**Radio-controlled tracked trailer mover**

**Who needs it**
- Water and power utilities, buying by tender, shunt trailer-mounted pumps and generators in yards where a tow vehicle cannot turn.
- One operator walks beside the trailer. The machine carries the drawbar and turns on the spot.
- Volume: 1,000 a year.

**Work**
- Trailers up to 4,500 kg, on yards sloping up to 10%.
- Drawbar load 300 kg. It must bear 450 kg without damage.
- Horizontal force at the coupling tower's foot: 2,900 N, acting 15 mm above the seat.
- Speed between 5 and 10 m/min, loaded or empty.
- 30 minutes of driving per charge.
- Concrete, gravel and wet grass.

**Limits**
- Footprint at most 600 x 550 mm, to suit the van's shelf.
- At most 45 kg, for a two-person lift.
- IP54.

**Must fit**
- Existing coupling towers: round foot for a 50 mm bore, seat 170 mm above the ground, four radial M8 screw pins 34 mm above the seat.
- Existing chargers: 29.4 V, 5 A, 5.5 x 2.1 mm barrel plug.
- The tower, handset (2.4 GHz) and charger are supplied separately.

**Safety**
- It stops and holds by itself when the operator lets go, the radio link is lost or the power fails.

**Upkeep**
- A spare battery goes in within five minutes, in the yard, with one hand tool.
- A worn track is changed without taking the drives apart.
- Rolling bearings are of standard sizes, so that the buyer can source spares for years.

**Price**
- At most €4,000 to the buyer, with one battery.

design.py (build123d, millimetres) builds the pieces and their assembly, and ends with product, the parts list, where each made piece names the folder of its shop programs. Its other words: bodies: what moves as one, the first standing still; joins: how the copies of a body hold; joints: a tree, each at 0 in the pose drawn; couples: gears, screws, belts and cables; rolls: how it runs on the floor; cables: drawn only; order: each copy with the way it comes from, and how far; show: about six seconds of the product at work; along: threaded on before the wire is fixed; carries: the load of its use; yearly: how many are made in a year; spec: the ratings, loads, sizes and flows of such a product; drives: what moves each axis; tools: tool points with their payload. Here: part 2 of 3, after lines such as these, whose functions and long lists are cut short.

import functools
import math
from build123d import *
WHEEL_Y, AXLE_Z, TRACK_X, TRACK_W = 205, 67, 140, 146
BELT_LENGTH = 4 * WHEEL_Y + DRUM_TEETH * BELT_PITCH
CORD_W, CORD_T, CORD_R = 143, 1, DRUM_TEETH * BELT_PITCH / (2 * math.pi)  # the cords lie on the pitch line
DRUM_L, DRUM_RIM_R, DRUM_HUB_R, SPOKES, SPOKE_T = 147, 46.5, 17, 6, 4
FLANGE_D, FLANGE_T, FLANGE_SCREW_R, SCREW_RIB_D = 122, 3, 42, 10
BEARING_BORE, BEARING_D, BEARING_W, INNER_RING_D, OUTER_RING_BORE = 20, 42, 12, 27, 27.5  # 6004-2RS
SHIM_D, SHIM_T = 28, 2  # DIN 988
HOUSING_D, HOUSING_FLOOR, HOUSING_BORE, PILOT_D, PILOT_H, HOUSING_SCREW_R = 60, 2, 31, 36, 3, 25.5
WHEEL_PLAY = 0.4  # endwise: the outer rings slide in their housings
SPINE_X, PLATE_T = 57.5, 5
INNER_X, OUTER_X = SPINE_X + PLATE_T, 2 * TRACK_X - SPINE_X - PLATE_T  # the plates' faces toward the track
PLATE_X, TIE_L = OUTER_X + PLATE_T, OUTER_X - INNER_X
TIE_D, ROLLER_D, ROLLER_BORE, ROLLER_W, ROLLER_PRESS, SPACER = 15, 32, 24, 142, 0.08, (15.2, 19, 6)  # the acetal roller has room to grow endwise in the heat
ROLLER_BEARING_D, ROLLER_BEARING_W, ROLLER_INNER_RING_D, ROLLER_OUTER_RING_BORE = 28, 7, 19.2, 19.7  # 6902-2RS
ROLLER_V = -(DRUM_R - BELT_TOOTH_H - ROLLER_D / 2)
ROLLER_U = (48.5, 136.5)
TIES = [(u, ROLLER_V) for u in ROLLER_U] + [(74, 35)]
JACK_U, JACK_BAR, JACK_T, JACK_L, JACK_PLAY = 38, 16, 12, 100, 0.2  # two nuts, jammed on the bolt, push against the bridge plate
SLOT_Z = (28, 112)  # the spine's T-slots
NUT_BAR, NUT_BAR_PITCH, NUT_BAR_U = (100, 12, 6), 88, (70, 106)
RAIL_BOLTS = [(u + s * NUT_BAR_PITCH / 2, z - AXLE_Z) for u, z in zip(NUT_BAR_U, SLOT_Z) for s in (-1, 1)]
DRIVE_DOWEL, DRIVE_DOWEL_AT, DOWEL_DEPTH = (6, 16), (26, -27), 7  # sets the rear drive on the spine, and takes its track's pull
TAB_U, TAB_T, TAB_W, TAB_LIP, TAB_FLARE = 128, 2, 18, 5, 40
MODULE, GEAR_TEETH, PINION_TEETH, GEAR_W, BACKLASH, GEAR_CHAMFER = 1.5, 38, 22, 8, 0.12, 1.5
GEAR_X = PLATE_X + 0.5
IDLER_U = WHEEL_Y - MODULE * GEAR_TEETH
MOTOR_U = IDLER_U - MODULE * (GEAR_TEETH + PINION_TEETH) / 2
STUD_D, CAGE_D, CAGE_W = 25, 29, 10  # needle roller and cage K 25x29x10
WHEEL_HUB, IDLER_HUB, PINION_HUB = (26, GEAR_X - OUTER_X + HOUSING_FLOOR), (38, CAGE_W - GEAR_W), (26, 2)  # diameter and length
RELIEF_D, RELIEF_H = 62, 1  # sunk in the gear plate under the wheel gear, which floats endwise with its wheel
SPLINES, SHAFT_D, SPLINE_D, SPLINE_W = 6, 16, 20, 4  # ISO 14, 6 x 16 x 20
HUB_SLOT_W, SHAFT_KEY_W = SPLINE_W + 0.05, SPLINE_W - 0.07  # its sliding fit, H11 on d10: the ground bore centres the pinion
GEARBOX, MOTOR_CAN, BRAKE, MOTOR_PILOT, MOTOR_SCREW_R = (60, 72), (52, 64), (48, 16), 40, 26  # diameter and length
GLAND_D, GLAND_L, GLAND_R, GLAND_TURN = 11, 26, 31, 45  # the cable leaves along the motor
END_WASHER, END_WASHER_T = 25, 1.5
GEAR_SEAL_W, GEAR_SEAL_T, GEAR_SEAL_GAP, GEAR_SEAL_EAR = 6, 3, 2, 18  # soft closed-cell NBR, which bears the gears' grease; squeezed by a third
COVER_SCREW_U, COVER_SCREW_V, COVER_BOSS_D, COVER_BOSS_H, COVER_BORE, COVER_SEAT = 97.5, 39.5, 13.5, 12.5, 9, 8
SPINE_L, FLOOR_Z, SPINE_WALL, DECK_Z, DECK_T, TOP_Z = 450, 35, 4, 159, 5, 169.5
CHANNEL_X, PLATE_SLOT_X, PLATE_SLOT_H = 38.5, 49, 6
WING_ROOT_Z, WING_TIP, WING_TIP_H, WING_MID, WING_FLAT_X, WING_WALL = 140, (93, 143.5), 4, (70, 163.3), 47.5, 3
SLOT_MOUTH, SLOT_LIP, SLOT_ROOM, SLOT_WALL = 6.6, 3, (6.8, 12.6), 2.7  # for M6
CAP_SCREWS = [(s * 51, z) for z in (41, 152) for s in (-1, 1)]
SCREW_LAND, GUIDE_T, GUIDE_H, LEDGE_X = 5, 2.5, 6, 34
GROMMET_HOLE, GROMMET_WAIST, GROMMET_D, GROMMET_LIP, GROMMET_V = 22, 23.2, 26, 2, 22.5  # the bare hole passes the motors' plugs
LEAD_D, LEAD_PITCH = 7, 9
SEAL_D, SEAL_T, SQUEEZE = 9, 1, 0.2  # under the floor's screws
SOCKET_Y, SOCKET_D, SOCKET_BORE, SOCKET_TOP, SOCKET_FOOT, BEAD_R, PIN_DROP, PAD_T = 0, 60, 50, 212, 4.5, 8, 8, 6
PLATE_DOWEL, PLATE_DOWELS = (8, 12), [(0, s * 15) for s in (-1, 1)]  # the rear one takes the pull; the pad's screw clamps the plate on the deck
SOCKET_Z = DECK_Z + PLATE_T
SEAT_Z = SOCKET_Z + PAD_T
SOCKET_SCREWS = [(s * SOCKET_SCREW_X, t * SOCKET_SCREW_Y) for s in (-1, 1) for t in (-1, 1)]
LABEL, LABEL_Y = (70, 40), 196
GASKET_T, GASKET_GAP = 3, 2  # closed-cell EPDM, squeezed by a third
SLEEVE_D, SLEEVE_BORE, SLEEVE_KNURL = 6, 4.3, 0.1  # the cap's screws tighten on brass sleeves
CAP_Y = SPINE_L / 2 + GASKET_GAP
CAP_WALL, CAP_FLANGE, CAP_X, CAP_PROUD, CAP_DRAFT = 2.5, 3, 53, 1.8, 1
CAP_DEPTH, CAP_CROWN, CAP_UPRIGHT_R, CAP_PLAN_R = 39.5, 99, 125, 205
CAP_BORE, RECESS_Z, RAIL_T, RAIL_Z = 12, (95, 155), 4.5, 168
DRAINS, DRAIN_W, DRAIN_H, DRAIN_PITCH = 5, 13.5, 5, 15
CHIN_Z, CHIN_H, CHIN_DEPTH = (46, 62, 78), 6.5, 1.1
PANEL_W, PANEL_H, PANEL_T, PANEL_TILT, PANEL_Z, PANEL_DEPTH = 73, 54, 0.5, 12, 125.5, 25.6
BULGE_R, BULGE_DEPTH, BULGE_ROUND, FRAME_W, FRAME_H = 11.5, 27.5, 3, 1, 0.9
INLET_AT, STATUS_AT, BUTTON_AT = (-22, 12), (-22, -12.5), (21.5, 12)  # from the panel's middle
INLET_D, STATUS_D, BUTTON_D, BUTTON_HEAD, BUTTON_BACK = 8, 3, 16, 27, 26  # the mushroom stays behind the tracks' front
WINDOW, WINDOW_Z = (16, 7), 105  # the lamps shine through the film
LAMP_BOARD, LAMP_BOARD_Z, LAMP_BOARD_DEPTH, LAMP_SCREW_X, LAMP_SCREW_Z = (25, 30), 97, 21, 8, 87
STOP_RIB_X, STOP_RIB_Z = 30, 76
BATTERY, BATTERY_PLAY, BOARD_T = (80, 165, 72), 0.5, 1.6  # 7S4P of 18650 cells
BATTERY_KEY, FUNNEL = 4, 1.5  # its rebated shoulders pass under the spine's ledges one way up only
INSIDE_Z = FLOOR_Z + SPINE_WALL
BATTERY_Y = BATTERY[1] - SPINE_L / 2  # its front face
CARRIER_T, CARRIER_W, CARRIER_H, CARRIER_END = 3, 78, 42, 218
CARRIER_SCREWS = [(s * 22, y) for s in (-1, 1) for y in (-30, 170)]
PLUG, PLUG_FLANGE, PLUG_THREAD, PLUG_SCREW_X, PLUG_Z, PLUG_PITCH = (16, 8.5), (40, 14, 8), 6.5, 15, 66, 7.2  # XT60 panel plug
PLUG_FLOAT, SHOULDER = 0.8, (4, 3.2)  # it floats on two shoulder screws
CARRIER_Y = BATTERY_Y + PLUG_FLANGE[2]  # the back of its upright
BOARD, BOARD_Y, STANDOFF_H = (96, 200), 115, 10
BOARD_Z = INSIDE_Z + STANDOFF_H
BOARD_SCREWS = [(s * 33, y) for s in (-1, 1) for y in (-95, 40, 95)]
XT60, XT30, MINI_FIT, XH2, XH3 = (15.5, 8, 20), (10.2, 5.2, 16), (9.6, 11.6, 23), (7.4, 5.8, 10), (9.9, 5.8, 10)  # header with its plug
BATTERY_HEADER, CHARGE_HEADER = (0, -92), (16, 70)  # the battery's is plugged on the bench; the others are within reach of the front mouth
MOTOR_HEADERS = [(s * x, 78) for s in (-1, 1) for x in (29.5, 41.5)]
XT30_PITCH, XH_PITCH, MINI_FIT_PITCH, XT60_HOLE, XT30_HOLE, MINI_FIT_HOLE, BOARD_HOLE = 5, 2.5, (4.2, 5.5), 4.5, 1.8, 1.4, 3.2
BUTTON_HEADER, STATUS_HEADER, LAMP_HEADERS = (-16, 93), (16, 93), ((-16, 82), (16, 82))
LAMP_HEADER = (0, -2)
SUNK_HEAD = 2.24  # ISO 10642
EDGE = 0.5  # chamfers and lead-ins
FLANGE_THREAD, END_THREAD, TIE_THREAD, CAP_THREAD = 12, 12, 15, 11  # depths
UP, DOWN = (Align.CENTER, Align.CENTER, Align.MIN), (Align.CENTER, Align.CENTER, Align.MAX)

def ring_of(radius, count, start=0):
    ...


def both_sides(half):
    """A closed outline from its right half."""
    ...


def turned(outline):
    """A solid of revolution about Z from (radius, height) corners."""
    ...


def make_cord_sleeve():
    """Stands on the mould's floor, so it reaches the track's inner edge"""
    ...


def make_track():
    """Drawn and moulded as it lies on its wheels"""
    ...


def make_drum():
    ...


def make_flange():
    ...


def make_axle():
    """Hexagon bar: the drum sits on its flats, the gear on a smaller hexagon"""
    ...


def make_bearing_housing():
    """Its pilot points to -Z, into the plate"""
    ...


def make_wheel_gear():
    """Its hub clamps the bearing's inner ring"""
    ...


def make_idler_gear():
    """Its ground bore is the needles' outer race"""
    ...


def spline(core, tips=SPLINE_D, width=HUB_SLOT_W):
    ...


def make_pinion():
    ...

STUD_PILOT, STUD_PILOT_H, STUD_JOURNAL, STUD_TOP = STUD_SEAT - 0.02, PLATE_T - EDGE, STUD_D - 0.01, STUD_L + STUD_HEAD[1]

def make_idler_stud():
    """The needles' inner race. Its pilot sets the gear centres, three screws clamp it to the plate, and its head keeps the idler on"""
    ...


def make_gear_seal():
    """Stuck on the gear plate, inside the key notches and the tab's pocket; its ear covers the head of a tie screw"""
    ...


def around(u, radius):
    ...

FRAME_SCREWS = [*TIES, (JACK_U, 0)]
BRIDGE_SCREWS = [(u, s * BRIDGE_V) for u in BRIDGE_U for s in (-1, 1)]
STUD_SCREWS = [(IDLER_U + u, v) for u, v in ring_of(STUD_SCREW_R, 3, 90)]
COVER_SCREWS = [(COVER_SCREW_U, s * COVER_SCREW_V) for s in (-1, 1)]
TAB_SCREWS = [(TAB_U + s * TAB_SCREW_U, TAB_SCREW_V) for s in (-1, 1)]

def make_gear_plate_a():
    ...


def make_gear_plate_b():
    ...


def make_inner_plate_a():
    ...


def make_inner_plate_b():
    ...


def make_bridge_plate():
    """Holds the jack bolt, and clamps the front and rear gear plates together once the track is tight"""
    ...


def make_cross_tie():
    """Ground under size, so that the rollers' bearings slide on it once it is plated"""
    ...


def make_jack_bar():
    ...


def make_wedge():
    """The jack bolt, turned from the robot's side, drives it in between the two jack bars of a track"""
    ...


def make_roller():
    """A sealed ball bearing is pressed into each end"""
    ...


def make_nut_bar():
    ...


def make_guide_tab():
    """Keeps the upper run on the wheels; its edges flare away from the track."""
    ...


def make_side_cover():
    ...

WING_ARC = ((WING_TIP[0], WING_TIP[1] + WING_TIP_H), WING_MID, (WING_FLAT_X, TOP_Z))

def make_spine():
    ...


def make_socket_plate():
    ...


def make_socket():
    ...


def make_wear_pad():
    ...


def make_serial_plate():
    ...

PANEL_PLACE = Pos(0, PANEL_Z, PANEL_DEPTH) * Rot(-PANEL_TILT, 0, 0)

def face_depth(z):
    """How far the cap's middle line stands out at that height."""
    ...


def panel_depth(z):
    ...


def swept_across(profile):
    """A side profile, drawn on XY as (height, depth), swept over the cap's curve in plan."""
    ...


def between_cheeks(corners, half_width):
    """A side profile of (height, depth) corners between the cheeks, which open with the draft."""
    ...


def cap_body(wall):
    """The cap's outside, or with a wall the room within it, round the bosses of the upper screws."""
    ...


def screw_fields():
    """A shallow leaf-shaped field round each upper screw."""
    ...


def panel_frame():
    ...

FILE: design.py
@functools.cache
def cap_outside():
    with BuildSketch() as louvres:
        for z in CHIN_Z:
            Polygon((z, face_depth(z) - CHIN_DEPTH), (z + CHIN_H + 1, face_depth(z + CHIN_H + 1) + 0.2), (z - 0.3, face_depth(z) + 1), align=None)
    body, chin = cap_body(0), swept_across(louvres.sketch) & between_cheeks([(0, 0), (100, 0), (100, 45), (0, 45)], CHANNEL_X)
    fields, frame = screw_fields(), panel_frame()
    with BuildPart() as outside:
        add([body, frame])
        with BuildSketch():
            with Locations((0, FLOOR_Z - 0.3)):
                RectangleRounded(2 * SPINE_X - 1, WING_ROOT_Z + 5 - FLOOR_Z, 3, align=(Align.CENTER, Align.MIN))
        extrude(amount=CAP_FLANGE, taper=2)
        add([chin, fields], mode=Mode.SUBTRACT)
    return outside.part


@functools.cache
def cap_room():
    body, (screw_x, screw_z) = cap_body(CAP_WALL), CAP_SCREWS[3]
    post = turned([(1.2, LAMP_BOARD_DEPTH), (3, LAMP_BOARD_DEPTH), (3.3, CAP_DEPTH), (0, CAP_DEPTH), (0, LAMP_BOARD_DEPTH + 12), (1.05, LAMP_BOARD_DEPTH + 12)])
    with BuildPart() as room:
        add(body)
        with Locations([(s * LAMP_SCREW_X, LAMP_SCREW_Z) for s in (-1, 1)]):
            add(post, mode=Mode.SUBTRACT)
        with BuildSketch():
            for s in (-1, 1):
                with Locations((s * (screw_x + 3.5), WING_ROOT_Z + 2)):  # two webs close the face that the gasket bears on
                    Rectangle(2, 10)
                with Locations((s * (CHANNEL_X + 4), screw_z + 3.5)):
                    Rectangle(6, 2)
                with Locations((s * STOP_RIB_X, (FLOOR_Z + STOP_RIB_Z) / 2)):  # holds the battery home
                    Rectangle(1.3, STOP_RIB_Z - FLOOR_Z)
        extrude(amount=CAP_DEPTH, taper=-0.6, mode=Mode.SUBTRACT)
    return room.part


@functools.cache
def cap_holes():
    """What the cavity's pins form. Both caps come from one mould: at the rear the film closes the controls' holes."""
    seat = (SLEEVE_D - SLEEVE_KNURL) / 2
    bore = turned([(0, 0), (seat, 0), (seat, CAP_FLANGE), (CAP_BORE / 2 - 0.3, CAP_FLANGE), (CAP_BORE / 2 + 0.4, CAP_DEPTH), (0, CAP_DEPTH)])
    with BuildPart() as holes:
        with Locations(CAP_SCREWS[2:]):
            add(bore)
        with Locations(CAP_SCREWS[:2]):
            Cylinder(seat, CAP_FLANGE + 1, align=UP)
        for at, d in ((INLET_AT, INLET_D + 0.8), (STATUS_AT, STATUS_D + 0.1), (BUTTON_AT, BUTTON_D + 0.8)):
            with Locations((PANEL_PLACE * Pos(*at, -CAP_WALL / 2)).position):
                Cone(d / 2 - 0.05, d / 2 + 0.05, 8)
        with BuildSketch(Plane.XY.offset(panel_depth(WINDOW_Z) + 2)):
            with Locations((0, WINDOW_Z)):
                RectangleRounded(*WINDOW, 2)
        extrude(amount=-7, taper=2)
        with BuildSketch(Plane.XY.offset(RAIL_T + 1)):
            with Locations((0, DECK_Z + 1 + DRAIN_H / 2)), GridLocations(DRAIN_PITCH, 0, DRAINS, 1):
                RectangleRounded(DRAIN_W, DRAIN_H, 0.8)
        extrude(amount=-RAIL_T - 1, taper=2)
    return holes.part


def make_end_cap():
    outside, room, holes = cap_outside(), cap_room(), cap_holes()
    with BuildPart() as cap:
        add(outside)
        add(room, mode=Mode.SUBTRACT)
        add(holes, mode=Mode.SUBTRACT)
    return cap.part


def panel(holes):
    """The silver film, notched round the cap's bulge."""
    with BuildPart() as film:
        with BuildSketch():
            RectangleRounded(PANEL_W, PANEL_H, 1)
            tilt = math.radians(PANEL_TILT)
            with Locations((0, (PANEL_DEPTH - BULGE_DEPTH + BULGE_R) / math.sin(tilt))):
                Ellipse(BULGE_R + 0.2, (BULGE_R + 0.2) / math.sin(tilt), mode=Mode.SUBTRACT)
            for at, d in holes:
                with Locations(at):
                    Circle(d / 2, mode=Mode.SUBTRACT)
        extrude(amount=PANEL_T)
    return film.part


PANEL_HOLES = ((INLET_AT, INLET_D + 0.2), (STATUS_AT, STATUS_D + 1), (BUTTON_AT, BUTTON_D + 0.2))


def make_front_panel():
    return panel(PANEL_HOLES)


def make_rear_panel():
    return panel(())


PAD_HALF = 6  # two tongues of the gasket lie between the cap's ribs and the battery, and take up its end play
GASKET_WINDOW = ((STOP_RIB_X - PAD_HALF, 39), (STOP_RIB_X - PAD_HALF, STOP_RIB_Z), (STOP_RIB_X + PAD_HALF, STOP_RIB_Z), (STOP_RIB_X + PAD_HALF, 39),
                 (44, 39), (45.5, 47), (52, 51), (52, 100), (45, 104), (45, 120), (52, 124), (52, 143), (45, 146), (43, 154))


def make_cap_gasket():
    with BuildPart() as gasket:
        with BuildSketch():
            with BuildLine():
                ThreePointArc(*WING_ARC)
                Polyline(WING_ARC[2], (CHANNEL_X, TOP_Z), (CHANNEL_X, DECK_Z), (0, DECK_Z), (0, FLOOR_Z), (SPINE_X - 0.5, FLOOR_Z), (SPINE_X - 0.5, WING_ROOT_Z), WING_TIP, WING_ARC[0])
            make_face()
            mirror(about=Plane.YZ)
            Polygon(*both_sides(GASKET_WINDOW), align=None, mode=Mode.SUBTRACT)
            with Locations(CAP_SCREWS):
                Circle(SLEEVE_D / 2, mode=Mode.SUBTRACT)
        extrude(amount=GASKET_T, dir=(0, 0, 1))
    return gasket.part


# ================================================================ electronics
CLINCH_HOLE, STANDOFF_D = 5.4, 4.2
PLUG_WINDOW, SHOULDER_HOLE = (PLUG[0] + 2 * PLUG_FLOAT, PLUG[1] + 2 * PLUG_FLOAT, 1), SHOULDER[0] + 2 * PLUG_FLOAT
STANDOFFS = [(x, BOARD_Y + y) for x, y in BOARD_SCREWS]


def make_carrier():
    """Carries the controller, and on its upright the plug that the battery clicks onto"""
    t = CARRIER_T
    with BuildPart() as carrier:
        with BuildSketch(Plane.YZ) as side:
            Polygon((CARRIER_Y, 0), (CARRIER_END, 0), (CARRIER_END, t), (CARRIER_Y + t, t), (CARRIER_Y + t, CARRIER_H), (CARRIER_Y, CARRIER_H), align=None)
            fillet(side.vertices().sort_by_distance((CARRIER_Y + t, t, 0))[0], t)
            fillet(side.vertices().sort_by_distance((CARRIER_Y, 0, 0))[0], 2 * t)
        extrude(amount=CARRIER_W / 2, both=True)
        with Locations(CARRIER_SCREWS):
            Hole(CLINCH_HOLE / 2)
        with Locations(STANDOFFS):
            Hole(STANDOFF_D / 2)
        with BuildSketch(Plane.XZ.offset(-CARRIER_Y)):
            with Locations((0, PLUG_Z - INSIDE_Z)):
                RectangleRounded(*PLUG_WINDOW)
                with GridLocations(2 * PLUG_SCREW_X, 0, 2, 1):
                    Circle(SHOULDER_HOLE / 2)
        extrude(amount=-t, mode=Mode.SUBTRACT)
    return carrier.part


def board(size, *holes):
    """holes: each (diameter, places)."""
    with BuildPart() as bare:
        with BuildSketch():
            Rectangle(*size)
            for d, places in holes:
                with Locations(places):
                    Circle(d / 2, mode=Mode.SUBTRACT)
        extrude(amount=BOARD_T)
    return bare.part


LAMP_SCREWS = [(s * LAMP_SCREW_X, LAMP_SCREW_Z - LAMP_BOARD_Z) for s in (-1, 1)]


def make_controller():
    battery_pins = [(s * PLUG_PITCH / 2, BATTERY_HEADER[1]) for s in (-1, 1)]
    charge_pins = [(CHARGE_HEADER[0] + s * XT30_PITCH / 2, CHARGE_HEADER[1]) for s in (-1, 1)]
    motor_pins = [(x + s * MINI_FIT_PITCH[0] / 2, y + t * MINI_FIT_PITCH[1] / 2) for x, y in MOTOR_HEADERS for s in (-1, 1) for t in (-1, 1)]
    return board(BOARD, (BOARD_HOLE, BOARD_SCREWS), (XT60_HOLE, battery_pins), (XT30_HOLE, charge_pins), (MINI_FIT_HOLE, motor_pins))


def make_lamp_board():
    return board(LAMP_BOARD, (BOARD_HOLE, LAMP_SCREWS))


# ================================================================ bought parts
def ring(bore, d, height):
    with BuildPart() as body:
        Cylinder(d / 2, height, align=UP)
        Hole(bore / 2)
    return body.part


def screw(d, length, head, key):
    """head: its (radius, height) corners, from the shank to the rim of its top."""
    top = head[-1][1]
    body = turned([(0, -length), (0.4 * d, -length), (d / 2, 0.1 * d - length), *head, (0, top)])
    with BuildPart() as part:
        add(body)
        with BuildSketch(Plane.XY.offset(top)):
            RegularPolygon(key / 2, 6, major_radius=False)
        extrude(amount=-0.3 * d, mode=Mode.SUBTRACT)
    return part.part


def make_sunk_screw(d, length):
    return screw(d, length, [(d / 2, -0.62 * d), (SUNK_HEAD * d / 2, 0)], {4: 2.5, 5: 3, 6: 4}[d])


def make_button_screw(d, length):
    r, h = (1.75 if d == 6 else 1.9) * d / 2, 0.55 * d
    return screw(d, length, [(d / 2, 0), (r, 0), (r, 0.15 * h), (0.9 * r, 0.4 * h), (0.7 * r, 0.75 * h), (0.45 * r, h)], {3: 2, 4: 2.5, 5: 3, 6: 4}[d])


def make_cap_screw(length):
    return screw(4, length, [(2, 0), (3.5, 0), (3.5, 3.6), (3.15, 4)], 3)


SHOULDER_THREAD = 5


def make_shoulder_screw():
    r, h = SHOULDER[0] / 2, SHOULDER[1]
    return screw(3, SHOULDER_THREAD, [(1.5, 0), (r, 0), (r, h), (4, h), (4, h + 1.6), (3.6, h + 2)], 2)


def make_dowel(d, length):
    r, lead = d / 2, 0.1 * d
    return turned([(0, 0), (r - lead, 0), (r, lead), (r, length - lead), (r - lead, length), (0, length)])


def make_tapping_screw():
    return turned([(0, -9.5), (0.3, -9.5), (1.45, -7.2), (1.45, 0), (2.75, 0), (2.75, 1.4), (1.8, 2.4), (0, 2.4)])


def make_nut(d, flats, height):
    with BuildPart() as nut:
        with BuildSketch():
            RegularPolygon(flats / 2, 6, major_radius=False)
            Circle(d / 2, mode=Mode.SUBTRACT)
        extrude(amount=height)
    return nut.part


JACK_HEAD, JACK_NUT = 5.3, 4


def make_jack_bolt():
    with BuildPart() as bolt:
        with BuildSketch():
            RegularPolygon(6.5, 6, major_radius=False)
        extrude(amount=JACK_HEAD)
        Cylinder(4, JACK_L, align=DOWN)
    return bolt.part


MOTOR_THREAD, SHAFT_SHOULDER = 10, GEAR_X - PINION_HUB[1] - OUTER_X
SHAFT_END = GEAR_X + GEAR_W - 0.2 - OUTER_X


MOTOR_BACK = -GEARBOX[1] - MOTOR_CAN[1] - BRAKE[1]


def make_gearmotor_case():
    r, can, brake, joint = GEARBOX[0] / 2, MOTOR_CAN[0] / 2, BRAKE[0] / 2, MOTOR_BACK + BRAKE[1]
    body = turned([(0, MOTOR_BACK), (brake - 2, MOTOR_BACK), (brake, MOTOR_BACK + 2), (brake, joint), (can - 1, joint), (can, joint + 1), (can, -GEARBOX[1]), (r - 1, -GEARBOX[1]), (r, 1 - GEARBOX[1]),
                   (r, -0.5), (r - 0.5, 0), (MOTOR_PILOT / 2 - 0.02, 0), (MOTOR_PILOT / 2 - 0.02, 2.5), (MOTOR_PILOT / 2 - 0.5, 3), (12.55, 3), (12.55, -15), (0, -15)])
    with BuildPart() as case:
        add(body)
        with BuildSketch(Plane.XY.offset(MOTOR_BACK + 2)):  # the cable's gland
            with PolarLocations(GLAND_R - GLAND_D / 2, 1, 90 + GLAND_TURN):
                SlotCenterToCenter(GLAND_D, GLAND_D)
        extrude(amount=GLAND_L - 2)
        with PolarLocations(MOTOR_SCREW_R, 4, 45):
            Cylinder(2.5, MOTOR_THREAD, align=DOWN, mode=Mode.SUBTRACT)
    return case.part


def make_gearmotor_shaft():
    section = Pos(0, 0, SHAFT_SHOULDER) * spline(SHAFT_D - 0.03, SPLINE_D - 0.3, SHAFT_KEY_W)
    lead = turned([(SHAFT_D / 2 - EDGE, SHAFT_END), (SPLINE_D / 2, SHAFT_END - 2 * EDGE), (SPLINE_D / 2, SHAFT_END)])
    with BuildPart() as shaft:
        with Locations((0, 0, SHAFT_SHOULDER)):
            Cylinder(12.5, SHAFT_SHOULDER + 14.9, align=DOWN)
        extrude(section, amount=SHAFT_END - SHAFT_SHOULDER)
        add(lead, mode=Mode.SUBTRACT)
        with Locations((0, 0, SHAFT_END)):
            Cylinder(2.5, END_THREAD, align=DOWN, mode=Mode.SUBTRACT)
    return shaft.part


def make_grommet():
    hole, r = GROMMET_WAIST / 2, GROMMET_D / 2
    body = turned([(0, GROMMET_LIP), (r - 1, GROMMET_LIP), (r, 0), (hole, 0), (hole, -SPINE_WALL), (r, -SPINE_WALL), (r - 1, -SPINE_WALL - GROMMET_LIP), (0, -SPINE_WALL - GROMMET_LIP)])
    with BuildPart() as grommet:
        add(body)
        with GridLocations(LEAD_PITCH, 0, 2, 1):
            Hole(LEAD_D / 2)
    return grommet.part


PLUG_REACH = 10


def make_battery():
    w, length, h = BATTERY
    with BuildPart() as pack:
        Box(w, length, h, align=(Align.CENTER, Align.MAX, Align.MIN))
        fillet(pack.edges().filter_by(Axis.Y).group_by(Axis.Z)[0], 3)
        with Locations([(s * w / 2, -length / 2, h) for s in (-1, 1)]):
            Box(w - 2 * (LEDGE_X - 1), length, 2 * BATTERY_KEY, mode=Mode.SUBTRACT)
        with BuildSketch(Plane.XZ):  # XT60 socket
            with Locations((0, PLUG_Z - INSIDE_Z)):
                RectangleRounded(PLUG[0] + 0.2, PLUG[1] + 0.2, 1.6)
        extrude(amount=PLUG_REACH + 0.5, mode=Mode.SUBTRACT)
        with BuildSketch(Plane.XZ):  # and its funnel
            with Locations((0, PLUG_Z - INSIDE_Z)):
                RectangleRounded(PLUG[0] + 2 * FUNNEL, PLUG[1] + 2 * FUNNEL, 1.5 + FUNNEL)
        extrude(amount=2 * FUNNEL, taper=30, mode=Mode.SUBTRACT)
        with BuildSketch(Plane.XY.offset(h / 3)):  # pull tab
            with Locations((0, -length)):
                RectangleRounded(30, 36, 6)
            with Locations((0, -length - 10)):
                SlotOverall(20, 9, mode=Mode.SUBTRACT)
        extrude(amount=1.5)
    return pack.part


def make_battery_plug():
    """Its flange stands on z = 0, and its solder cups point to -Z."""
    with BuildPart() as plug:
        with BuildSketch():
            RectangleRounded(*PLUG_FLANGE[:2], 3)
        extrude(amount=PLUG_FLANGE[2])
        with GridLocations(2 * PLUG_SCREW_X, 0, 2, 1):
            Cylinder(1.5, PLUG_THREAD, align=UP, mode=Mode.SUBTRACT)
        with BuildSketch(Plane.XY.offset(-5)):
            RectangleRounded(*PLUG, 1.5)
        extrude(amount=5 + PLUG_FLANGE[2] + PLUG_REACH)
        chamfer(plug.edges().group_by(Axis.Z)[-1], EDGE)
        with GridLocations(PLUG_PITCH, 0, 2, 1):
            Cylinder(2.3, 9, align=DOWN)
    return plug.part


def make_header(size):
    """A keyed header with its plug in it."""
    with BuildPart() as header:
        Box(*size, align=UP)
        chamfer(header.edges().filter_by(Axis.Z).group_by(Axis.X)[0], size[1] / 4)
    return header.part


def make_clinch_nut():
    return turned([(2, -0.9), (CLINCH_HOLE / 2, -0.9), (CLINCH_HOLE / 2, 0), (3.95, 0), (3.95, 2), (2, 2)])


def make_inlet():
    return turned([(0, -13), (3.25, -13), (3.25, -8), (4, -8), (4, 0), (5, 0), (5, 2), (2.85, 2), (2.85, -7), (0, -7)])


INLET_RING = 1


def make_inlet_cap():
    """A ring under the inlet's flange, a strap, and the cap with its grip."""
    dome = turned([(0, 0.5), (2.85, 0.5), (2.85, 3), (5.5, 3), (5.5, 4.5), (3.5, 5.8), (0, 6.2)])
    with BuildPart() as cap:
        Cylinder(7.7, INLET_RING, align=UP)
        Hole(INLET_D / 2)
        add(dome)
        with BuildSketch(Plane.YZ):
            Polygon((4, 3.2), (7.3, 3.2), (7.3, 0.5), (6.5, 0.5), (6.5, 0), (8.8, 0), (8.8, 4.6), (4, 4.6), align=None)
            Polygon((-4, 3.2), (-4, 4.6), (-11.5, 5.2), (-11.5, 3.6), align=None)
        extrude(amount=2.3, both=True)
    return cap.part


def make_stop_button():
    """A mushroom: a push latches it, and a twist lets it out"""
    r, neck = BUTTON_HEAD / 2, BUTTON_D / 2
    return turned([(0, -BUTTON_BACK), (neck - 0.5, -BUTTON_BACK), (neck - 0.5, -10), (neck, -10), (neck, 0), (neck + 2, 0), (neck + 2, 2), (neck, 2), (neck, 8),
                   (r, 8), (r, 13), (r - 2, 16), (r / 2, 17.5), (0, 17.5)])


def make_status_lamp():
    with BuildPart() as lamp:
        add(turned([(0, 0), (1.9, 0), (1.9, 1), (1.5, 1), (1.5, 3.7), (1.1, 4.7), (0, 5.2)]))
        Box(3, 0.5, 4, align=DOWN)
    return lamp.part


# ================================================================ places
SIDES = (-1, 1)
DRIVES = {"left rear": (-1, -1), "left front": (-1, 1), "right rear": (1, -1), "right front": (1, 1)}
FLIP = Rot(0, 180, 0)


def beside(side, x):
    """On the left (-1) or right (1), at the axles' height: Z points outward and Y up."""
    return Plane(origin=(side * x, 0, AXLE_Z), x_dir=(0, side, 0), z_dir=(side, 0, 0)).location


def on_drives(*faces):
    """For each drive in turn, each (x, places) or (x, places, turn)."""
    return [beside(side, x) * Pos(side * end * u, v) * (turn[0] if turn else Location()) for side, end in DRIVES.values() for x, places, *turn in faces for u, v in places]


def on_hand(hand, x):
    return [beside(side, x) for side, end in DRIVES.values() if side * end == hand]


def in_track(side, end, u):
    """A flat piece, level with the axles in the track's middle: Y points outward and X to that end."""
    return Plane(origin=(side * TRACK_X, end * u, AXLE_Z + side * end * JACK_T / 2), x_dir=(0, end, 0), z_dir=(0, 0, -side * end)).location


def at_end(end):
    """The back of the rear (-1) or front (1) cap."""
    return Plane(origin=(0, end * CAP_Y, 0), x_dir=(-end, 0, 0), z_dir=(0, end, 0)).location


def along_y(x, y, z, way):
    return Pos(x, y, z) * Rot(-90 * way, 0, 0)


def on_board(x, y, height=0):
    return Pos(x, BOARD_Y + y, BOARD_Z + BOARD_T + height)


WHEEL, IDLER, MOTOR = [(WHEEL_Y, 0)], [(IDLER_U, 0)], [(MOTOR_U, 0)]
FLANGE_X = (TRACK_X - DRUM_L / 2, TRACK_X + DRUM_L / 2)
FLANGE_SCREWS = [(WHEEL_Y + u, v) for u, v in ring_of(FLANGE_SCREW_R, SPOKES)]
BEARINGS = on_drives((INNER_X + HOUSING_FLOOR, WHEEL), (OUTER_X - HOUSING_FLOOR, WHEEL, FLIP))
SHAFT_ENDS = ((GEAR_X + GEAR_W, WHEEL), (GEAR_X + GEAR_W, MOTOR))
ROLLER_BEARINGS = on_drives((TRACK_X - ROLLER_W / 2 + WHEEL_PLAY / 2, TIES[:2]), (TRACK_X + ROLLER_W / 2 - WHEEL_PLAY / 2, TIES[:2], FLIP))
MOTORS = [place * Rot(0, 0, (side * end - 1) * GLAND_TURN) for place, (side, end) in zip(on_drives((OUTER_X, MOTOR)), DRIVES.values())]
GEAR_SEALS = on_hand(1, PLATE_X) + [place * FLIP for place in on_hand(-1, PLATE_X + GEAR_SEAL_T)]
FRONT_PANEL = at_end(1) * PANEL_PLACE
INLET = FRONT_PANEL * Pos(*INLET_AT, PANEL_T + INLET_RING)
BUTTON = FRONT_PANEL * Pos(*BUTTON_AT, PANEL_T)
STATUS = at_end(1) * Pos((PANEL_PLACE * Pos(*STATUS_AT, -CAP_WALL / 2)).position) * Pos(0, 0, -2.8)
LAMP_BOARDS = [at_end(end) * Pos(0, LAMP_BOARD_Z, LAMP_BOARD_DEPTH - BOARD_T) for end in SIDES]

if __name__ == "__main__":
    track, cords, cover, cap, gasket = make_track(), make_cord_sleeve(), make_side_cover(), make_end_cap(), make_cap_gasket()
    drum, flange, axle, housing = make_drum(), make_flange(), make_axle(), make_bearing_housing()
    wheel_gear, idler_gear, pinion, stud = make_wheel_gear(), make_idler_gear(), make_pinion(), make_idler_stud()
    gear_plate_a, gear_plate_b, inner_plate_a, inner_plate_b = make_gear_plate_a(), make_gear_plate_b(), make_inner_plate_a(), make_inner_plate_b()
    tie, roller, jack_bar, nut_bar, bridge, tab = make_cross_tie(), make_roller(), make_jack_bar(), make_nut_bar(), make_bridge_plate(), make_guide_tab()
    motor_case, motor_shaft, grommet, lamp_board = make_gearmotor_case(), make_gearmotor_shaft(), make_grommet(), make_lamp_board()
    inner_ring, outer_ring = ring(BEARING_BORE, INNER_RING_D, BEARING_W), ring(OUTER_RING_BORE, BEARING_D, BEARING_W)
    roller_inner_ring, roller_outer_ring = ring(TIE_D, ROLLER_INNER_RING_D, ROLLER_BEARING_W), ring(ROLLER_OUTER_RING_BORE, ROLLER_BEARING_D, ROLLER_BEARING_W)
    shim, cage, end_washer = ring(BEARING_BORE + 0.1, SHIM_D, SHIM_T), ring(STUD_D, CAGE_D, CAGE_W), ring(5.3, END_WASHER, END_WASHER_T)
    wedge, gear_seal, spacer, drive_dowel, plate_dowel = make_wedge(), make_gear_seal(), ring(*SPACER), make_dowel(*DRIVE_DOWEL), make_dowel(*PLATE_DOWEL)
    sunk_m4, sunk_m5, sunk_m6 = make_sunk_screw(4, 12), make_sunk_screw(5, 12), make_sunk_screw(6, 16)
    button_m3, button_m4, button_m5, button_m6 = make_button_screw(3, 6), make_button_screw(4, 10), make_button_screw(5, 10), make_button_screw(6, 14)
    tab_screw, stud_screw, cap_screw, cover_screw = make_button_screw(4, 6), make_sunk_screw(4, 18), make_cap_screw(12), make_cap_screw(8)
    jack_bolt, jack_nut, clinch_nut, standoff, tapping_screw = make_jack_bolt(), make_nut(8, 13, JACK_NUT), make_clinch_nut(), ring(3, STANDOFF_D, STANDOFF_H), make_tapping_screw()
    mini_fit, xh2, xh3, seal = make_header(MINI_FIT), make_header(XH2), make_header(XH3), ring(4, SEAL_D, SEAL_T)
    sleeve, plug_screw = ring(SLEEVE_BORE, SLEEVE_D, GASKET_GAP + CAP_FLANGE), make_shoulder_screw()
    assembly = Compound(children=[
        Location((0, 0, 0)) * make_spine(),  # Spine-1
        Location((0, SOCKET_Y, SOCKET_Z - PLATE_T)) * make_socket_plate(),  # Socket plate-1
        Location((0, SOCKET_Y, SOCKET_Z)) * make_socket(),  # Socket-1
        Location((0, SOCKET_Y, SOCKET_Z)) * make_wear_pad(),  # Wear pad-1
        Location((0, SOCKET_Y, SEAT_Z)) * make_sunk_screw(6, 20),  # Pad screw-1
        *[Pos(x, SOCKET_Y + y, DECK_Z - DOWEL_DEPTH) * plate_dowel for x, y in PLATE_DOWELS],  # Plate dowel
        *[Pos(x, SOCKET_Y + y, TOP_Z) * button_m4 for x, y in SOCKET_SCREWS],  # Socket screw
        Location((0, LABEL_Y, DECK_Z)) * make_serial_plate(),  # Serial plate-1
        *[at_end(end) * cap for end in SIDES],  # End cap
        *[at_end(end) * Pos(0, 0, -GASKET_GAP) * gasket for end in SIDES],  # Cap gasket
        *[at_end(end) * Pos(x, z, -GASKET_GAP) * sleeve for end in SIDES for x, z in CAP_SCREWS],  # Screw sleeve
        *[at_end(end) * Pos(x, z, CAP_FLANGE) * cap_screw for end in SIDES for x, z in CAP_SCREWS],  # Cap screw
        at_end(-1) * PANEL_PLACE * make_rear_panel(),  # Rear panel-1
        FRONT_PANEL * make_front_panel(),  # Front panel-1
        INLET * make_inlet(),  # Charge inlet-1
        INLET * Pos(0, 0, -INLET_RING) * make_inlet_cap(),  # Inlet cap-1
        FRONT_PANEL * Pos(*INLET_AT, -CAP_WALL) * FLIP * make_nut(INLET_D, 10, 2),  # Inlet nut-1
        BUTTON * make_stop_button(),  # Stop button-1
        FRONT_PANEL * Pos(*BUTTON_AT, -CAP_WALL) * FLIP * Rot(0, 0, 30) * make_nut(BUTTON_D, 19, 2.5),  # Button nut-1
        STATUS * make_status_lamp(),  # Status lamp-1
        *[place * lamp_board for place in LAMP_BOARDS],  # Lamp board
        *[place * Pos(x, y) * FLIP * tapping_screw for place in LAMP_BOARDS for x, y in LAMP_SCREWS],  # Lamp screw
        Location((0, BATTERY_Y, INSIDE_Z)) * make_battery(),  # Battery-1
        Location((0, 0, INSIDE_Z)) * make_carrier(),  # Carrier-1
        *[Pos(x, y, INSIDE_Z + CARRIER_T) * clinch_nut for x, y in CARRIER_SCREWS],  # Clinch nut
        *[Pos(x, y, FLOOR_Z) * FLIP * seal for x, y in CARRIER_SCREWS],  # Sealing washer
        *[Pos(x, y, FLOOR_Z - SEAL_T + SQUEEZE) * FLIP * button_m4 for x, y in CARRIER_SCREWS],  # Carrier screw
        *[Pos(x, y, INSIDE_Z) * standoff for x, y in STANDOFFS],  # Standoff
        along_y(0, CARRIER_Y, PLUG_Z, -1) * make_battery_plug(),  # Battery plug-1
        *[along_y(s * PLUG_SCREW_X, CARRIER_Y, PLUG_Z, 1) * plug_screw for s in SIDES],  # Plug screw
        Location((0, BOARD_Y, BOARD_Z)) * make_controller(),  # Controller-1
        *[on_board(x, y) * button_m3 for x, y in BOARD_SCREWS],  # Board screw
        on_board(*BATTERY_HEADER) * make_header(XT60),  # Battery header-1
        on_board(*CHARGE_HEADER) * make_header(XT30),  # Power header-1
        *[on_board(x, y) * mini_fit for x, y in MOTOR_HEADERS],  # Motor header
        *[on_board(x, y) * xh2 for x, y in (BUTTON_HEADER, STATUS_HEADER)],  # Panel header

        *[place * xh3 for place in [on_board(x, y) for x, y in LAMP_HEADERS] + [place * Pos(*LAMP_HEADER) * FLIP for place in LAMP_BOARDS]],  # Lamp header
        *[beside(side, SPINE_X) * Pos(0, GROMMET_V) * grommet for side in SIDES],  # Grommet
        *[place * drive_dowel for place in on_drives((SPINE_X - DOWEL_DEPTH, [DRIVE_DOWEL_AT]))[::2]],  # Drive dowel
        *[place * nut_bar for place in on_drives((SPINE_X - SLOT_LIP, [(u, z - AXLE_Z) for u, z in zip(NUT_BAR_U, SLOT_Z)]))],  # Nut bar
        *[place * button_m6 for place in on_drives((INNER_X, RAIL_BOLTS))],  # Rail bolt
        *[place * FLIP * inner_plate_a for place in on_hand(1, INNER_X)],  # Inner plate A
        *[place * FLIP * inner_plate_b for place in on_hand(-1, INNER_X)],  # Inner plate B
        *[place * gear_plate_a for place in on_hand(1, OUTER_X)],  # Gear plate A
        *[place * gear_plate_b for place in on_hand(-1, OUTER_X)],  # Gear plate B
        *[place * tie for place in on_drives((TRACK_X, TIES))],  # Cross tie
        *[place * roller for place in on_drives((TRACK_X, TIES[:2]))],  # Roller
        *[place * roller_inner_ring for place in ROLLER_BEARINGS],  # Roller bearing inner ring
        *[place * roller_outer_ring for place in ROLLER_BEARINGS],  # Roller bearing outer ring
        *[place * FLIP * spacer for place in ROLLER_BEARINGS],  # Roller spacer
        *[in_track(side, end, JACK_U) * jack_bar for side, end in DRIVES.values()],  # Jack bar
        *[in_track(side, -side, 0) * wedge for side in SIDES],  # Wedge
        *[beside(side, PLATE_X + PLATE_T + JACK_PLAY) * jack_bolt for side in SIDES],  # Jack bolt
        *[beside(side, PLATE_X - n * JACK_NUT) * jack_nut for side in SIDES for n in (1, 2)],  # Jack nut
        *[place * sunk_m6 for place in on_drives((SPINE_X, FRAME_SCREWS, FLIP), (PLATE_X, FRAME_SCREWS))],  # Tie screw
        *[place * drum for place in on_drives((TRACK_X, WHEEL))],  # Drum
        *[place * axle for place in on_drives((TRACK_X, WHEEL))],  # Axle
        *[place * flange for place in on_drives((FLANGE_X[0], WHEEL, FLIP), (FLANGE_X[1], WHEEL))],  # Flange
        *[place * sunk_m4 for place in on_drives((FLANGE_X[0] - FLANGE_T, FLANGE_SCREWS, FLIP), (FLANGE_X[1] + FLANGE_T, FLANGE_SCREWS))],  # Flange screw
        *[place * Pos(0, 0, BEARING_W) * shim for place in BEARINGS],  # Shim
        *[place * inner_ring for place in BEARINGS],  # Bearing inner ring
        *[place * outer_ring for place in BEARINGS],  # Bearing outer ring
        *[place * Pos(0, 0, -HOUSING_FLOOR) * housing for place in BEARINGS],  # Bearing housing
        *[place * sunk_m4 for place in on_drives((SPINE_X, around(WHEEL_Y, HOUSING_SCREW_R), FLIP), (PLATE_X - RELIEF_H, around(WHEEL_Y, HOUSING_SCREW_R)))],  # Housing screw
        *[place * motor_case for place in MOTORS],  # Gearmotor
        *[place * motor_shaft for place in on_drives((OUTER_X, MOTOR))],  # Gearmotor shaft
        *[place * sunk_m5 for place in on_drives((PLATE_X, around(MOTOR_U, MOTOR_SCREW_R)))],  # Motor screw
        *[place * pinion for place in on_drives((GEAR_X, MOTOR))],  # Pinion
        *[place * stud for place in on_drives((PLATE_X, IDLER))],  # Idler stud
        *[place * stud_screw for place in on_drives((PLATE_X + STUD_TOP, STUD_SCREWS))],  # Stud screw
        *[place * cage for place in on_drives((GEAR_X, IDLER))],  # Idler bearing
        *[place * idler_gear for place in on_drives((GEAR_X + GEAR_W, IDLER, FLIP * Rot(0, 0, 180 / GEAR_TEETH)))],  # Idler gear
        *[place * wheel_gear for place in on_drives((GEAR_X, WHEEL))],  # Wheel gear
        *[place * end_washer for place in on_drives(*SHAFT_ENDS)],  # End washer
        *[place * Pos(0, 0, END_WASHER_T) * button_m5 for place in on_drives(*SHAFT_ENDS)],  # End screw
        *[place * gear_seal for place in GEAR_SEALS],  # Gear seal
        *[place * tab for place in on_drives((OUTER_X - TAB_T, [(TAB_U, 0)]))],  # Guide tab
        *[place * tab_screw for place in on_drives((OUTER_X - TAB_T, TAB_SCREWS, FLIP))],  # Tab screw
        *[beside(side, PLATE_X) * bridge for side in SIDES],  # Bridge plate
        *[place * button_m5 for place in on_drives((PLATE_X + PLATE_T, BRIDGE_SCREWS))],  # Bridge screw
        *[beside(side, TRACK_X) * track for side in SIDES],  # Track
        *[beside(side, TRACK_X) * cords for side in SIDES],  # Cord sleeve
        *[beside(side, OUTER_X) * cover for side in SIDES],  # Side cover
        *[place * cover_screw for place in on_drives((OUTER_X + COVER_SEAT, COVER_SCREWS))],  # Cover screw
    ])


# ================================================================ product
X, Y, Z = (1, 0, 0), (0, 1, 0), (0, 0, 1)
BLACK, ZINC, STEEL, ALUMINIUM = "black plastic", "zinc steel", "mild steel S235", "aluminium 6063-T6"
GEARMOTOR = ("DC gear motor 24 V 110 W 6100 rpm, brushed, IP65, with thermal switch, spring-applied brake 0.25 N m (coil 21 to 30 V, 4 W) "
             "and 60 mm planetary gearbox 169:1, 50 N m, splined output in taper roller bearings for 3.2 kN, rolling bearings of standard sizes throughout")


def copies(piece, count, batch=0):
    return [f"{piece}-{batch * count + k + 1}" for k in range(count)]


def one(piece, batch):
    return copies(piece, 1, batch)[0]


def made(name, material, finish, **more):
    return {name: {"folder": name.lower().replace(" ", "_"), "material": material, "finish": finish, **more}}


def thread(d, pitch, start, end, male=False):
    return {"male": male, "d": d, "pitch": pitch, "from": start, "to": end}


def put(names, way, travel=40, sign=1):
    return {"put": [names] if isinstance(names, str) else names, "from": [sign * v for v in way], "travel": travel}


def group(name, first, *steps):
    return {"group": name, "steps": [{"put": [first]}, *steps]}


def plate_of(kind, side, end):
    return f"{kind} plate {'A' if side * end > 0 else 'B'}-{1 + (side > 0)}"


def drive_steps(k, name, side, end):
    """One drive is built on the bench, with its nut bars slack on their bolts, and then slid into the spine's T-slots from the end."""
    outward, inward = lambda names, travel=30: put(names, X, travel, side), lambda names, travel=30: put(names, X, travel, -side)
    flanges, flange_screws, shims, housings = copies("Flange", 2, k), copies("Flange screw", 2 * SPOKES, k), copies("Shim", 2, k), copies("Bearing housing", 2, k)
    bearings = [list(pair) for pair in zip(copies("Bearing inner ring", 2, k), copies("Bearing outer ring", 2, k))]
    roller_bearings, spacers = [list(pair) for pair in zip(copies("Roller bearing inner ring", 4, k), copies("Roller bearing outer ring", 4, k))], copies("Roller spacer", 4, k)
    ties, rollers, tie_screws, housing_screws = copies("Cross tie", 3, k), copies("Roller", 2, k), copies("Tie screw", 8, k), copies("Housing screw", 8, k)
    return [
        group(f"{name} wheel", one("Drum", k), outward(one("Axle", k), 180), inward(flanges[0]), inward(flange_screws[:SPOKES]), outward(flanges[1]), outward(flange_screws[SPOKES:]),
              inward(shims[0]), outward(shims[1], 40), inward(bearings[0]), outward(bearings[1], 40)),
        *(group(f"{name} roller {n + 1}", rollers[n], inward(roller_bearings[n]), outward(roller_bearings[n + 2]), inward(ties[n], 170), inward(spacers[n]), outward(spacers[n + 2])) for n in range(2)),
        group(f"{name} idler", one("Idler gear", k), inward(one("Idler bearing", k)), outward(one("Idler stud", k))),
        group(f"{name} inner side", plate_of("Inner", side, end), outward(housings[0]), inward(housing_screws[:4])),
        group(f"{name} drive", plate_of("Gear", side, end), inward(one("Guide tab", k)), inward(copies("Tab screw", 2, k)), inward(housings[1]), outward(housing_screws[4:]),
              inward([one("Gearmotor", k), one("Gearmotor shaft", k)]), outward(copies("Motor screw", 4, k)), inward(f"@{name} wheel", 40),
              *(put(f"@{name} roller {n + 1}", Z, 50, -1) for n in range(2)), inward(ties[2]), inward(one("Jack bar", k)), outward(tie_screws[4:]),
              inward(f"@{name} inner side"), inward(tie_screws[:4]), outward(copies("Rail bolt", 4, k), 190), inward(copies("Nut bar", 2, k)),
              outward(one("Wheel gear", k)), outward(one("Pinion", k)), outward(f"@{name} idler"), outward(copies("Stud screw", 3, k)), outward(copies("End washer", 2, k)), outward(copies("End screw", 2, k)),
              outward(f"Gear seal-{1 + (side > 0) + 2 * (side * end < 0)}")),
        put(f"@{name} drive", Y, 240, end),
    ]


def track_steps(k, side):
    """The track comes with its cords moulded in, and slides on from the side, over flanges and tabs, with the front drive pushed in by DRIVE_SLIDE.
    That drive is drawn out by hand, the wedge tensions the track, and then the rail bolts and the bridge screws are tightened"""
    outward, inward = lambda names, travel=30: put(names, X, travel, side), lambda names, travel: put(names, X, travel, -side)
    return [
        outward(one("Drive dowel", k), 190), outward(one("Grommet", k), 20),  # the slit grommet goes round both cables once their plugs are through
        *({"put": [one(piece, k)], "in_place": "wound"} for piece in ("Cord sleeve", "Track")),
        group(f"jack {k + 1}", one("Bridge plate", k), outward(one("Jack bolt", k), 110), *(inward(nut, 110) for nut in copies("Jack nut", 2, k)), inward(one("Wedge", k), 40)),
        outward(f"@jack {k + 1}", 110), outward(copies("Bridge screw", 2 * len(BRIDGE_SCREWS), k)), outward(one("Side cover", k), 40), outward(copies("Cover screw", 4, k)),
    ]


def cap_steps(k, end, *controls):
    name, out = ("rear", "front")[k], (0, end * math.cos(math.radians(PANEL_TILT)), math.sin(math.radians(PANEL_TILT)))
    return [
        group(f"{name} lamps", one("Lamp board", k), put(one("Lamp header", k + 2), Y, 15, -end)),
        group(f"{name} cap", one("End cap", k), put(f"{name.title()} panel-1", out, 20), *(put(names, out, 30, sign) for names, sign in controls),
              *([put("Status lamp-1", Y, 40, -1)] if controls else []), put(f"@{name} lamps", Y, 40, -end), put(copies("Lamp screw", 2, k), Y, 40, -end),
              put(copies("Screw sleeve", 4, k), Y, 20, -end), put(one("Cap gasket", k), Y, 20, -end)),
        put(f"@{name} cap", Y, 60, end), put(copies("Cap screw", 4, k), Y, 50, end),
    ]


def hinge(name, side, y, z=AXLE_Z):
    return {"name": name, "type": "hinge", "on": "frame", "moves": name, "at": [side * TRACK_X, y, z], "axis": [-1, 0, 0]}


HEADERS = ["Battery header-1", "Power header-1", *copies("Motor header", 4), *copies("Panel header", 2), *copies("Lamp header", 2)]
bodies, joints, couples, drives = {"frame": ["Spine-1"]}, [], [], []
joins = [["Socket-1", "Socket plate-1", "weld"],  # a MIG fillet all round
         ["Serial plate-1", "Spine-1", "glue"], ["Rear panel-1", "End cap-1", "glue"], ["Front panel-1", "End cap-2", "glue"], ["Status lamp-1", "End cap-2", "glue"],
         *([name, "Carrier-1", "press"] for name in copies("Clinch nut", len(CARRIER_SCREWS)) + copies("Standoff", len(STANDOFFS))),
         *([name, "Spine-1", "press"] for name in copies("Plate dowel", 2) + copies("Drive dowel", 2)),
         *([name, "Controller-1", "solder"] for name in HEADERS),
         *([seal, plate, "glue"] for seal, plate in zip(copies("Gear seal", 4), copies("Gear plate A", 2) + copies("Gear plate B", 2))),
         *([one("Lamp header", k + 2), one("Lamp board", k), "solder"] for k in range(2)),
         *([one("Track", k), one("Cord sleeve", k), "overmould"] for k in range(2)),
         *([one("Cap gasket", k), one("End cap", k), "glue"] for k in range(2)),
         *([name, one("End cap", k), "press"] for k in range(2) for name in copies("Screw sleeve", 4, k)),
         *([name, "Spine-1", "snap"] for name in copies("Grommet", 2))]
for k, (name, (side, end)) in enumerate(DRIVES.items()):
    wheel, idler, motor, track_copy = f"{name} wheel", f"{name} idler", f"{name} motor", one("Track", side > 0)
    washers, end_screws = copies("End washer", 2, k), copies("End screw", 2, k)
    bodies[wheel] = [one("Drum", k), one("Axle", k), one("Wheel gear", k), washers[0], end_screws[0], *copies("Flange screw", 2 * SPOKES, k),
                     *(copy for piece in ("Flange", "Shim", "Bearing inner ring") for copy in copies(piece, 2, k))]
    bodies[idler] = [one("Idler gear", k), one("Idler bearing", k)]
    bodies[motor] = [one("Gearmotor shaft", k), one("Pinion", k), washers[1], end_screws[1]]
    joints += [hinge(wheel, side, end * WHEEL_Y), hinge(idler, side, end * IDLER_U), hinge(motor, side, end * MOTOR_U)]
    couples += [{"follows": idler, "drive": wheel, "ratio": -1, "between": [one("Idler gear", k), one("Wheel gear", k)]},
                {"follows": motor, "drive": idler, "ratio": -GEAR_TEETH / PINION_TEETH, "between": [one("Pinion", k), one("Idler gear", k)]}]
    if end > 0:
        couples.append({"follows": wheel, "drive": wheel.replace("front", "rear"), "between": [one("Drum", k), one("Drum", k - 1)], "belt": track_copy})
    for n, (u, copy) in enumerate(zip(ROLLER_U, copies("Roller", 2, k))):
        rings = copies("Roller bearing outer ring", 4, k)[n::2]
        bodies[f"{name} roller {n + 1}"] = [copy, *rings]
        joins += [[outer, copy, "press"] for outer in rings]
        joints.append(hinge(f"{name} roller {n + 1}", side, end * u, AXLE_Z + ROLLER_V))
        couples.append({"follows": f"{name} roller {n + 1}", "drive": wheel.replace("front", "rear"), "between": [copy, one("Drum", k - (end > 0))], "belt": track_copy})
    drives.append({"joint": wheel, "by": [one("Gearmotor", k), one("Gearmotor shaft", k)], "rated": 39, "peak": 70, "speed": 125, "brake": True})
    joins += [[one("Drum", k), one("Axle", k), "glue"], *([copy, one("Axle", k), "press"] for copy in copies("Bearing inner ring", 2, k))]

HEADER_TOP, LAMP_CORES = BOARD_Z + BOARD_T, ((-XH_PITCH, "red"), (0, "grey"), (XH_PITCH, "black"))
LEAD_BEND, LEAD_Z = 23, 98


def cable(d, colour, *points):
    """points: (x, y, z) with the way the cable runs there."""
    return {"d": d, "finish": f"{colour} plastic", "through": [["frame", list(at), list(way)] for at, way in points]}


def into_header(at, size, x=0, y=0):
    return (at[0] + x, BOARD_Y + at[1] + y, HEADER_TOP + size[2]), (0, 0, -1)


def out_of(place, x=0, y=0, z=0):
    return tuple((place * Pos(x, y, z)).position), tuple(-place.z_axis.direction)


def panel_loop(header, x):
    at, y = header[0] + x, BOARD_Y + header[1]
    return ((at, y - 5, 124), (0, -1, 0)), ((at, y - 30, 110), (0, 0, -1)), ((at, y - 12, 92), (0, 1, -0.4)), into_header(header, XH2, x=x)


def motor_cable(k):
    """In a bow over the jack bar, which takes up the drive's slide; through the grommet; forward over the relays and down into its header."""
    (side, end), header, z = list(DRIVES.values())[k], MOTOR_HEADERS[k], AXLE_Z + GROMMET_V
    gland = (MOTORS[k] * Rot(0, 0, GLAND_TURN) * Pos(0, GLAND_R, MOTOR_BACK + GLAND_L)).position
    y, inside, bend = end * LEAD_PITCH / 2, SPINE_X - SPINE_WALL - GROMMET_LIP, LEAD_BEND + LEAD_PITCH * (end < 0)
    return cable(LEAD_D, "black", (tuple(gland), (side, 0, 0)), ((gland.X + side * abs(gland.Y - y) / 2, (gland.Y + y) / 2, z), (0, -end, 0)),
                 *(((side * x, y, z), (-side, 0, 0)) for x in (abs(gland.X), SPINE_X + GROMMET_LIP, inside)), ((side * (inside - bend), y + bend, z), Y),
                 ((header[0], BOARD_Y + header[1] - LEAD_BEND, LEAD_Z), Y), into_header(header, MINI_FIT))


# Supply: the pack's 25.9 V (29.4 full, 22 A running, 39 A peak) comes by two 4 mm2 leads to the controller's XT60 and its soldered 40 A fuse.
# Motor rail, 25.9 V: each track (10.5 A, 19 A peak) has two 30 A changeover relays for the direction and a MOSFET for the soft start; a shunt and its amplifier give the processor 0.1 V an ampere for the current limit.
# Each gearmotor has a 10 A fuse, a 13 A Mini-Fit plug and one cable: two cores of 1.5 mm2 for the motor and its thermal switch, two of 0.5 for the brake.
# Keyed rail, 25.9 V 1 A: from the motor rail through a 2 A fuse and the latching button on the front panel. It feeds the four brake coils, with a transistor a track, and both rails below.
# Control rail, 12 V 1 A, from a step-down module: relay coils, gate driver and the two lamp boards (three cores each).
# Logic rail, 3.3 V 0.05 A, from a second module: processor, 2.4 GHz receiver, the shunts' amplifiers and status lamp.
# Stop: the button breaks the keyed rail, whatever the processor does. The relays fall back, part the motors from the pack and short them, and the springs close the brakes.
# The processor stops the same way when the handset's key is let go, the radio is lost or its watchdog runs out; after three idle minutes it sleeps.
# Once woken, it obeys only a key that is pressed afresh.
# The charge inlet, 29.4 V 5 A, reaches the pack through its own fuse and two diodes.
cables = [
    *(cable(4.4, colour, ((s * PLUG_PITCH / 2, CARRIER_Y + 9, PLUG_Z), Y), ((s * PLUG_PITCH / 2, 3, 90), Y), into_header(BATTERY_HEADER, XT60, x=s * PLUG_PITCH / 2)) for s, colour in ((-1, "black"), (1, "red"))),
    *(motor_cable(k) for k in range(len(DRIVES))),
    # The caps' leads lie in loops, so that a cap comes 70 clear before it is unplugged.
    *(cable(2.2, colour, out_of(INLET, x=1.6 * s, z=-13), ((22 - 1.6 * s, 205, 134), (0, -1, 0)), ((20 - 1.6 * s, 150, 134), (0, -1, 0)), ((18 - 1.6 * s, 126, 110), (0, 0, -1)),
            ((16 - 2 * s, 165, 86), Y), into_header(CHARGE_HEADER, XT30, x=-s * XT30_PITCH / 2)) for s, colour in ((-1, "red"), (1, "black"))),
    *(cable(1.4, "grey", out_of(BUTTON, x=1.5 * s, z=-BUTTON_BACK), *panel_loop(BUTTON_HEADER, -s * XH_PITCH / 2)) for s in SIDES),
    *(cable(1.2, colour, out_of(STATUS, x=s, z=-4), *panel_loop(STATUS_HEADER, -s * XH_PITCH / 2)) for s, colour in ((-1, "red"), (1, "black"))),
    *(cable(1.2, colour, out_of(LAMP_BOARDS[1], LAMP_HEADER[0] - x, LAMP_HEADER[1], -XH3[2]), ((x, 175, 116), (0, -1, 0)), ((4 + x, 158, 100), (0, 0, -1)), ((8 + x, 178, 84), (0.2, 1, 0)),
            into_header(LAMP_HEADERS[1], XH3, x=x)) for x, colour in LAMP_CORES),
    # The rear lamp board faces the other way, so its lead takes half a twist and joins pin 1 to pin 1.
    *(cable(1.2, colour, out_of(LAMP_BOARDS[0], LAMP_HEADER[0] - x, LAMP_HEADER[1], -XH3[2]), ((-x, -229, 108), Z), ((-x, -214, 122), Y), *(((swing - x, y, 135), Y) for swing, y in ((25, -170), (-25, -120), (25, -70))),
            ((-x - 12, 0, 122), Y), ((-14, 88, 103 + x), (0, 1, -0.3)), ((x - 16, 175, 84), Y), into_header(LAMP_HEADERS[0], XH3, x=x)) for x, colour in LAMP_CORES),
]

product = {
    "name": "Robot Trolley RT4500 G3 tracked trailer mover",
    "yearly": 1000,
    "pieces": {
        **made("Spine", ALUMINIUM, "#303033 paint"),
        **made("Socket plate", STEEL, ZINC),
        **made("Socket", "structural steel S355", ZINC),
        **made("Wear pad", "wear steel 450 HB", ZINC),
        **made("Serial plate", "PET", "#c8c8c8 plastic"),
        **made("End cap", "ASA", BLACK),
        **made("Cap gasket", "foam", "black rubber"),
        **made("Gear seal", "foam", "black rubber"),
        **made("Rear panel", "PET", "#e4e4e4 plastic"),
        **made("Front panel", "PET", "#e4e4e4 plastic"),
        **made("Lamp board", "FR4", "green plastic"),
        **made("Controller", "FR4", "green plastic"),
        **made("Carrier", "aluminium 5052-H32", "aluminium"),
        **made("Nut bar", STEEL, ZINC),
        **{name: piece for plate in ("Inner plate A", "Inner plate B", "Gear plate A", "Gear plate B", "Bridge plate", "Jack bar", "Wedge") for name, piece in made(plate, "structural steel S355", ZINC).items()},
        **made("Cross tie", "free-cutting steel 11SMnPb30", ZINC),
        **made("Roller", "acetal (POM)", "white plastic"),
        **made("Drum", ALUMINIUM, "aluminium"),
        **made("Axle", "steel C45", ZINC),
        **made("Flange", STEEL, ZINC),
        **made("Bearing housing", "aluminium 6061-T6", "aluminium"),
        **{name: piece for gear in ("Pinion", "Idler gear", "Wheel gear", "Idler stud") for name, piece in made(gear, "case-hardening steel 16MnCr5", "blackened steel").items()},
        **made("Guide tab", "stainless steel 420", "stainless steel"),
        **made("Track", "rubber NR", "black rubber"),
        **made("Side cover", "ASA", BLACK),
        **{name: {"bought": size, "finish": "steel" if size.startswith(("BEARING", "ISO2338")) else ZINC} for name, size in {
            "Pad screw": "ISO10642 M6x20", "Socket screw": "ISO7380 M4x10", "Cap screw": "ISO4762 M4x12", "Lamp screw": "TAPPING 2.9x9.5", "Clinch nut": "CLINCH M4",
            "Carrier screw": "ISO7380 M4x10", "Standoff": "STANDOFF M3x10", "Board screw": "ISO7380 M3x6", "Rail bolt": "ISO7380 M6x14",
            "Jack bolt": f"ISO4017 M8x{JACK_L}", "Jack nut": "ISO4035 M8", "Tie screw": "ISO10642 M6x16", "Flange screw": "ISO10642 M4x12", "Housing screw": "ISO10642 M4x12",
            "Motor screw": "ISO10642 M5x12", "End screw": "ISO7380 M5x10", "Stud screw": "ISO10642 M4x18", "Tab screw": "ISO7380 M4x6", "Bridge screw": "ISO7380 M5x10", "Cover screw": "ISO4762 M4x8",
            "Bearing inner ring": "BEARING 6004", "Bearing outer ring": "BEARING 6004", "Roller bearing inner ring": "BEARING 6902", "Roller bearing outer ring": "BEARING 6902",
            "Drive dowel": "ISO2338 {}x{}".format(*DRIVE_DOWEL), "Plate dowel": "ISO2338 {}x{}".format(*PLATE_DOWEL)}.items()},
        "Cord sleeve": {"bought": f"endless rubberised aramid cord sleeve {BELT_LENGTH} x {CORD_W}", "material": "fabric", "finish": "black rubber"},
        "Screw sleeve": {"bought": "knurled compression limiter for M4, 6 x 5", "material": "brass", "finish": "nickel"},
        "Shim": {"bought": "support washer DIN 988 20x28x2", "material": "steel", "finish": "steel"},
        "End washer": {"bought": "large washer 5.3x25x1.5", "material": "steel", "finish": ZINC},
        "Idler bearing": {"bought": "needle roller bearing, cage assembly K 25x29x10, C0 18 kN", "material": "steel", "finish": "steel", "grams": 11},
        "Roller spacer": {"bought": "spacer sleeve 15.2x19x6", "material": "steel", "finish": ZINC},
        "Plug screw": {"bought": "low-head shoulder screw M3x5, shoulder 4 x 3.2", "material": "steel", "finish": ZINC, "threads": [thread(3, 0.5, [0, 0, 0], [0, 0, -SHOULDER_THREAD], male=True)]},
        "Gearmotor": {"bought": GEARMOTOR, "finish": "steel", "grams": 1600, "threads": [thread(5, 0.8, [x, y, 0], [x, y, -MOTOR_THREAD]) for x, y in ring_of(MOTOR_SCREW_R, 4, 45)]},
        "Gearmotor shaft": {"bought": GEARMOTOR, "finish": "steel", "grams": 85, "threads": [thread(5, 0.8, [0, 0, SHAFT_END], [0, 0, SHAFT_END - END_THREAD])]},
        "Grommet": {"bought": "slit sealing grommet for two 7 mm cables, for a 22 mm hole in a 4 mm wall", "material": "rubber EPDM", "finish": "black rubber"},
        "Sealing washer": {"bought": "bonded sealing washer M4, 9 x 1", "material": "rubber NBR", "finish": "black rubber"},
        "Battery": {"bought": "lithium-ion battery pack 25.9 V 12 Ah, 7S4P, with protection board, thermistor and pull tab", "finish": "#1d3f8f plastic", "grams": 1700},
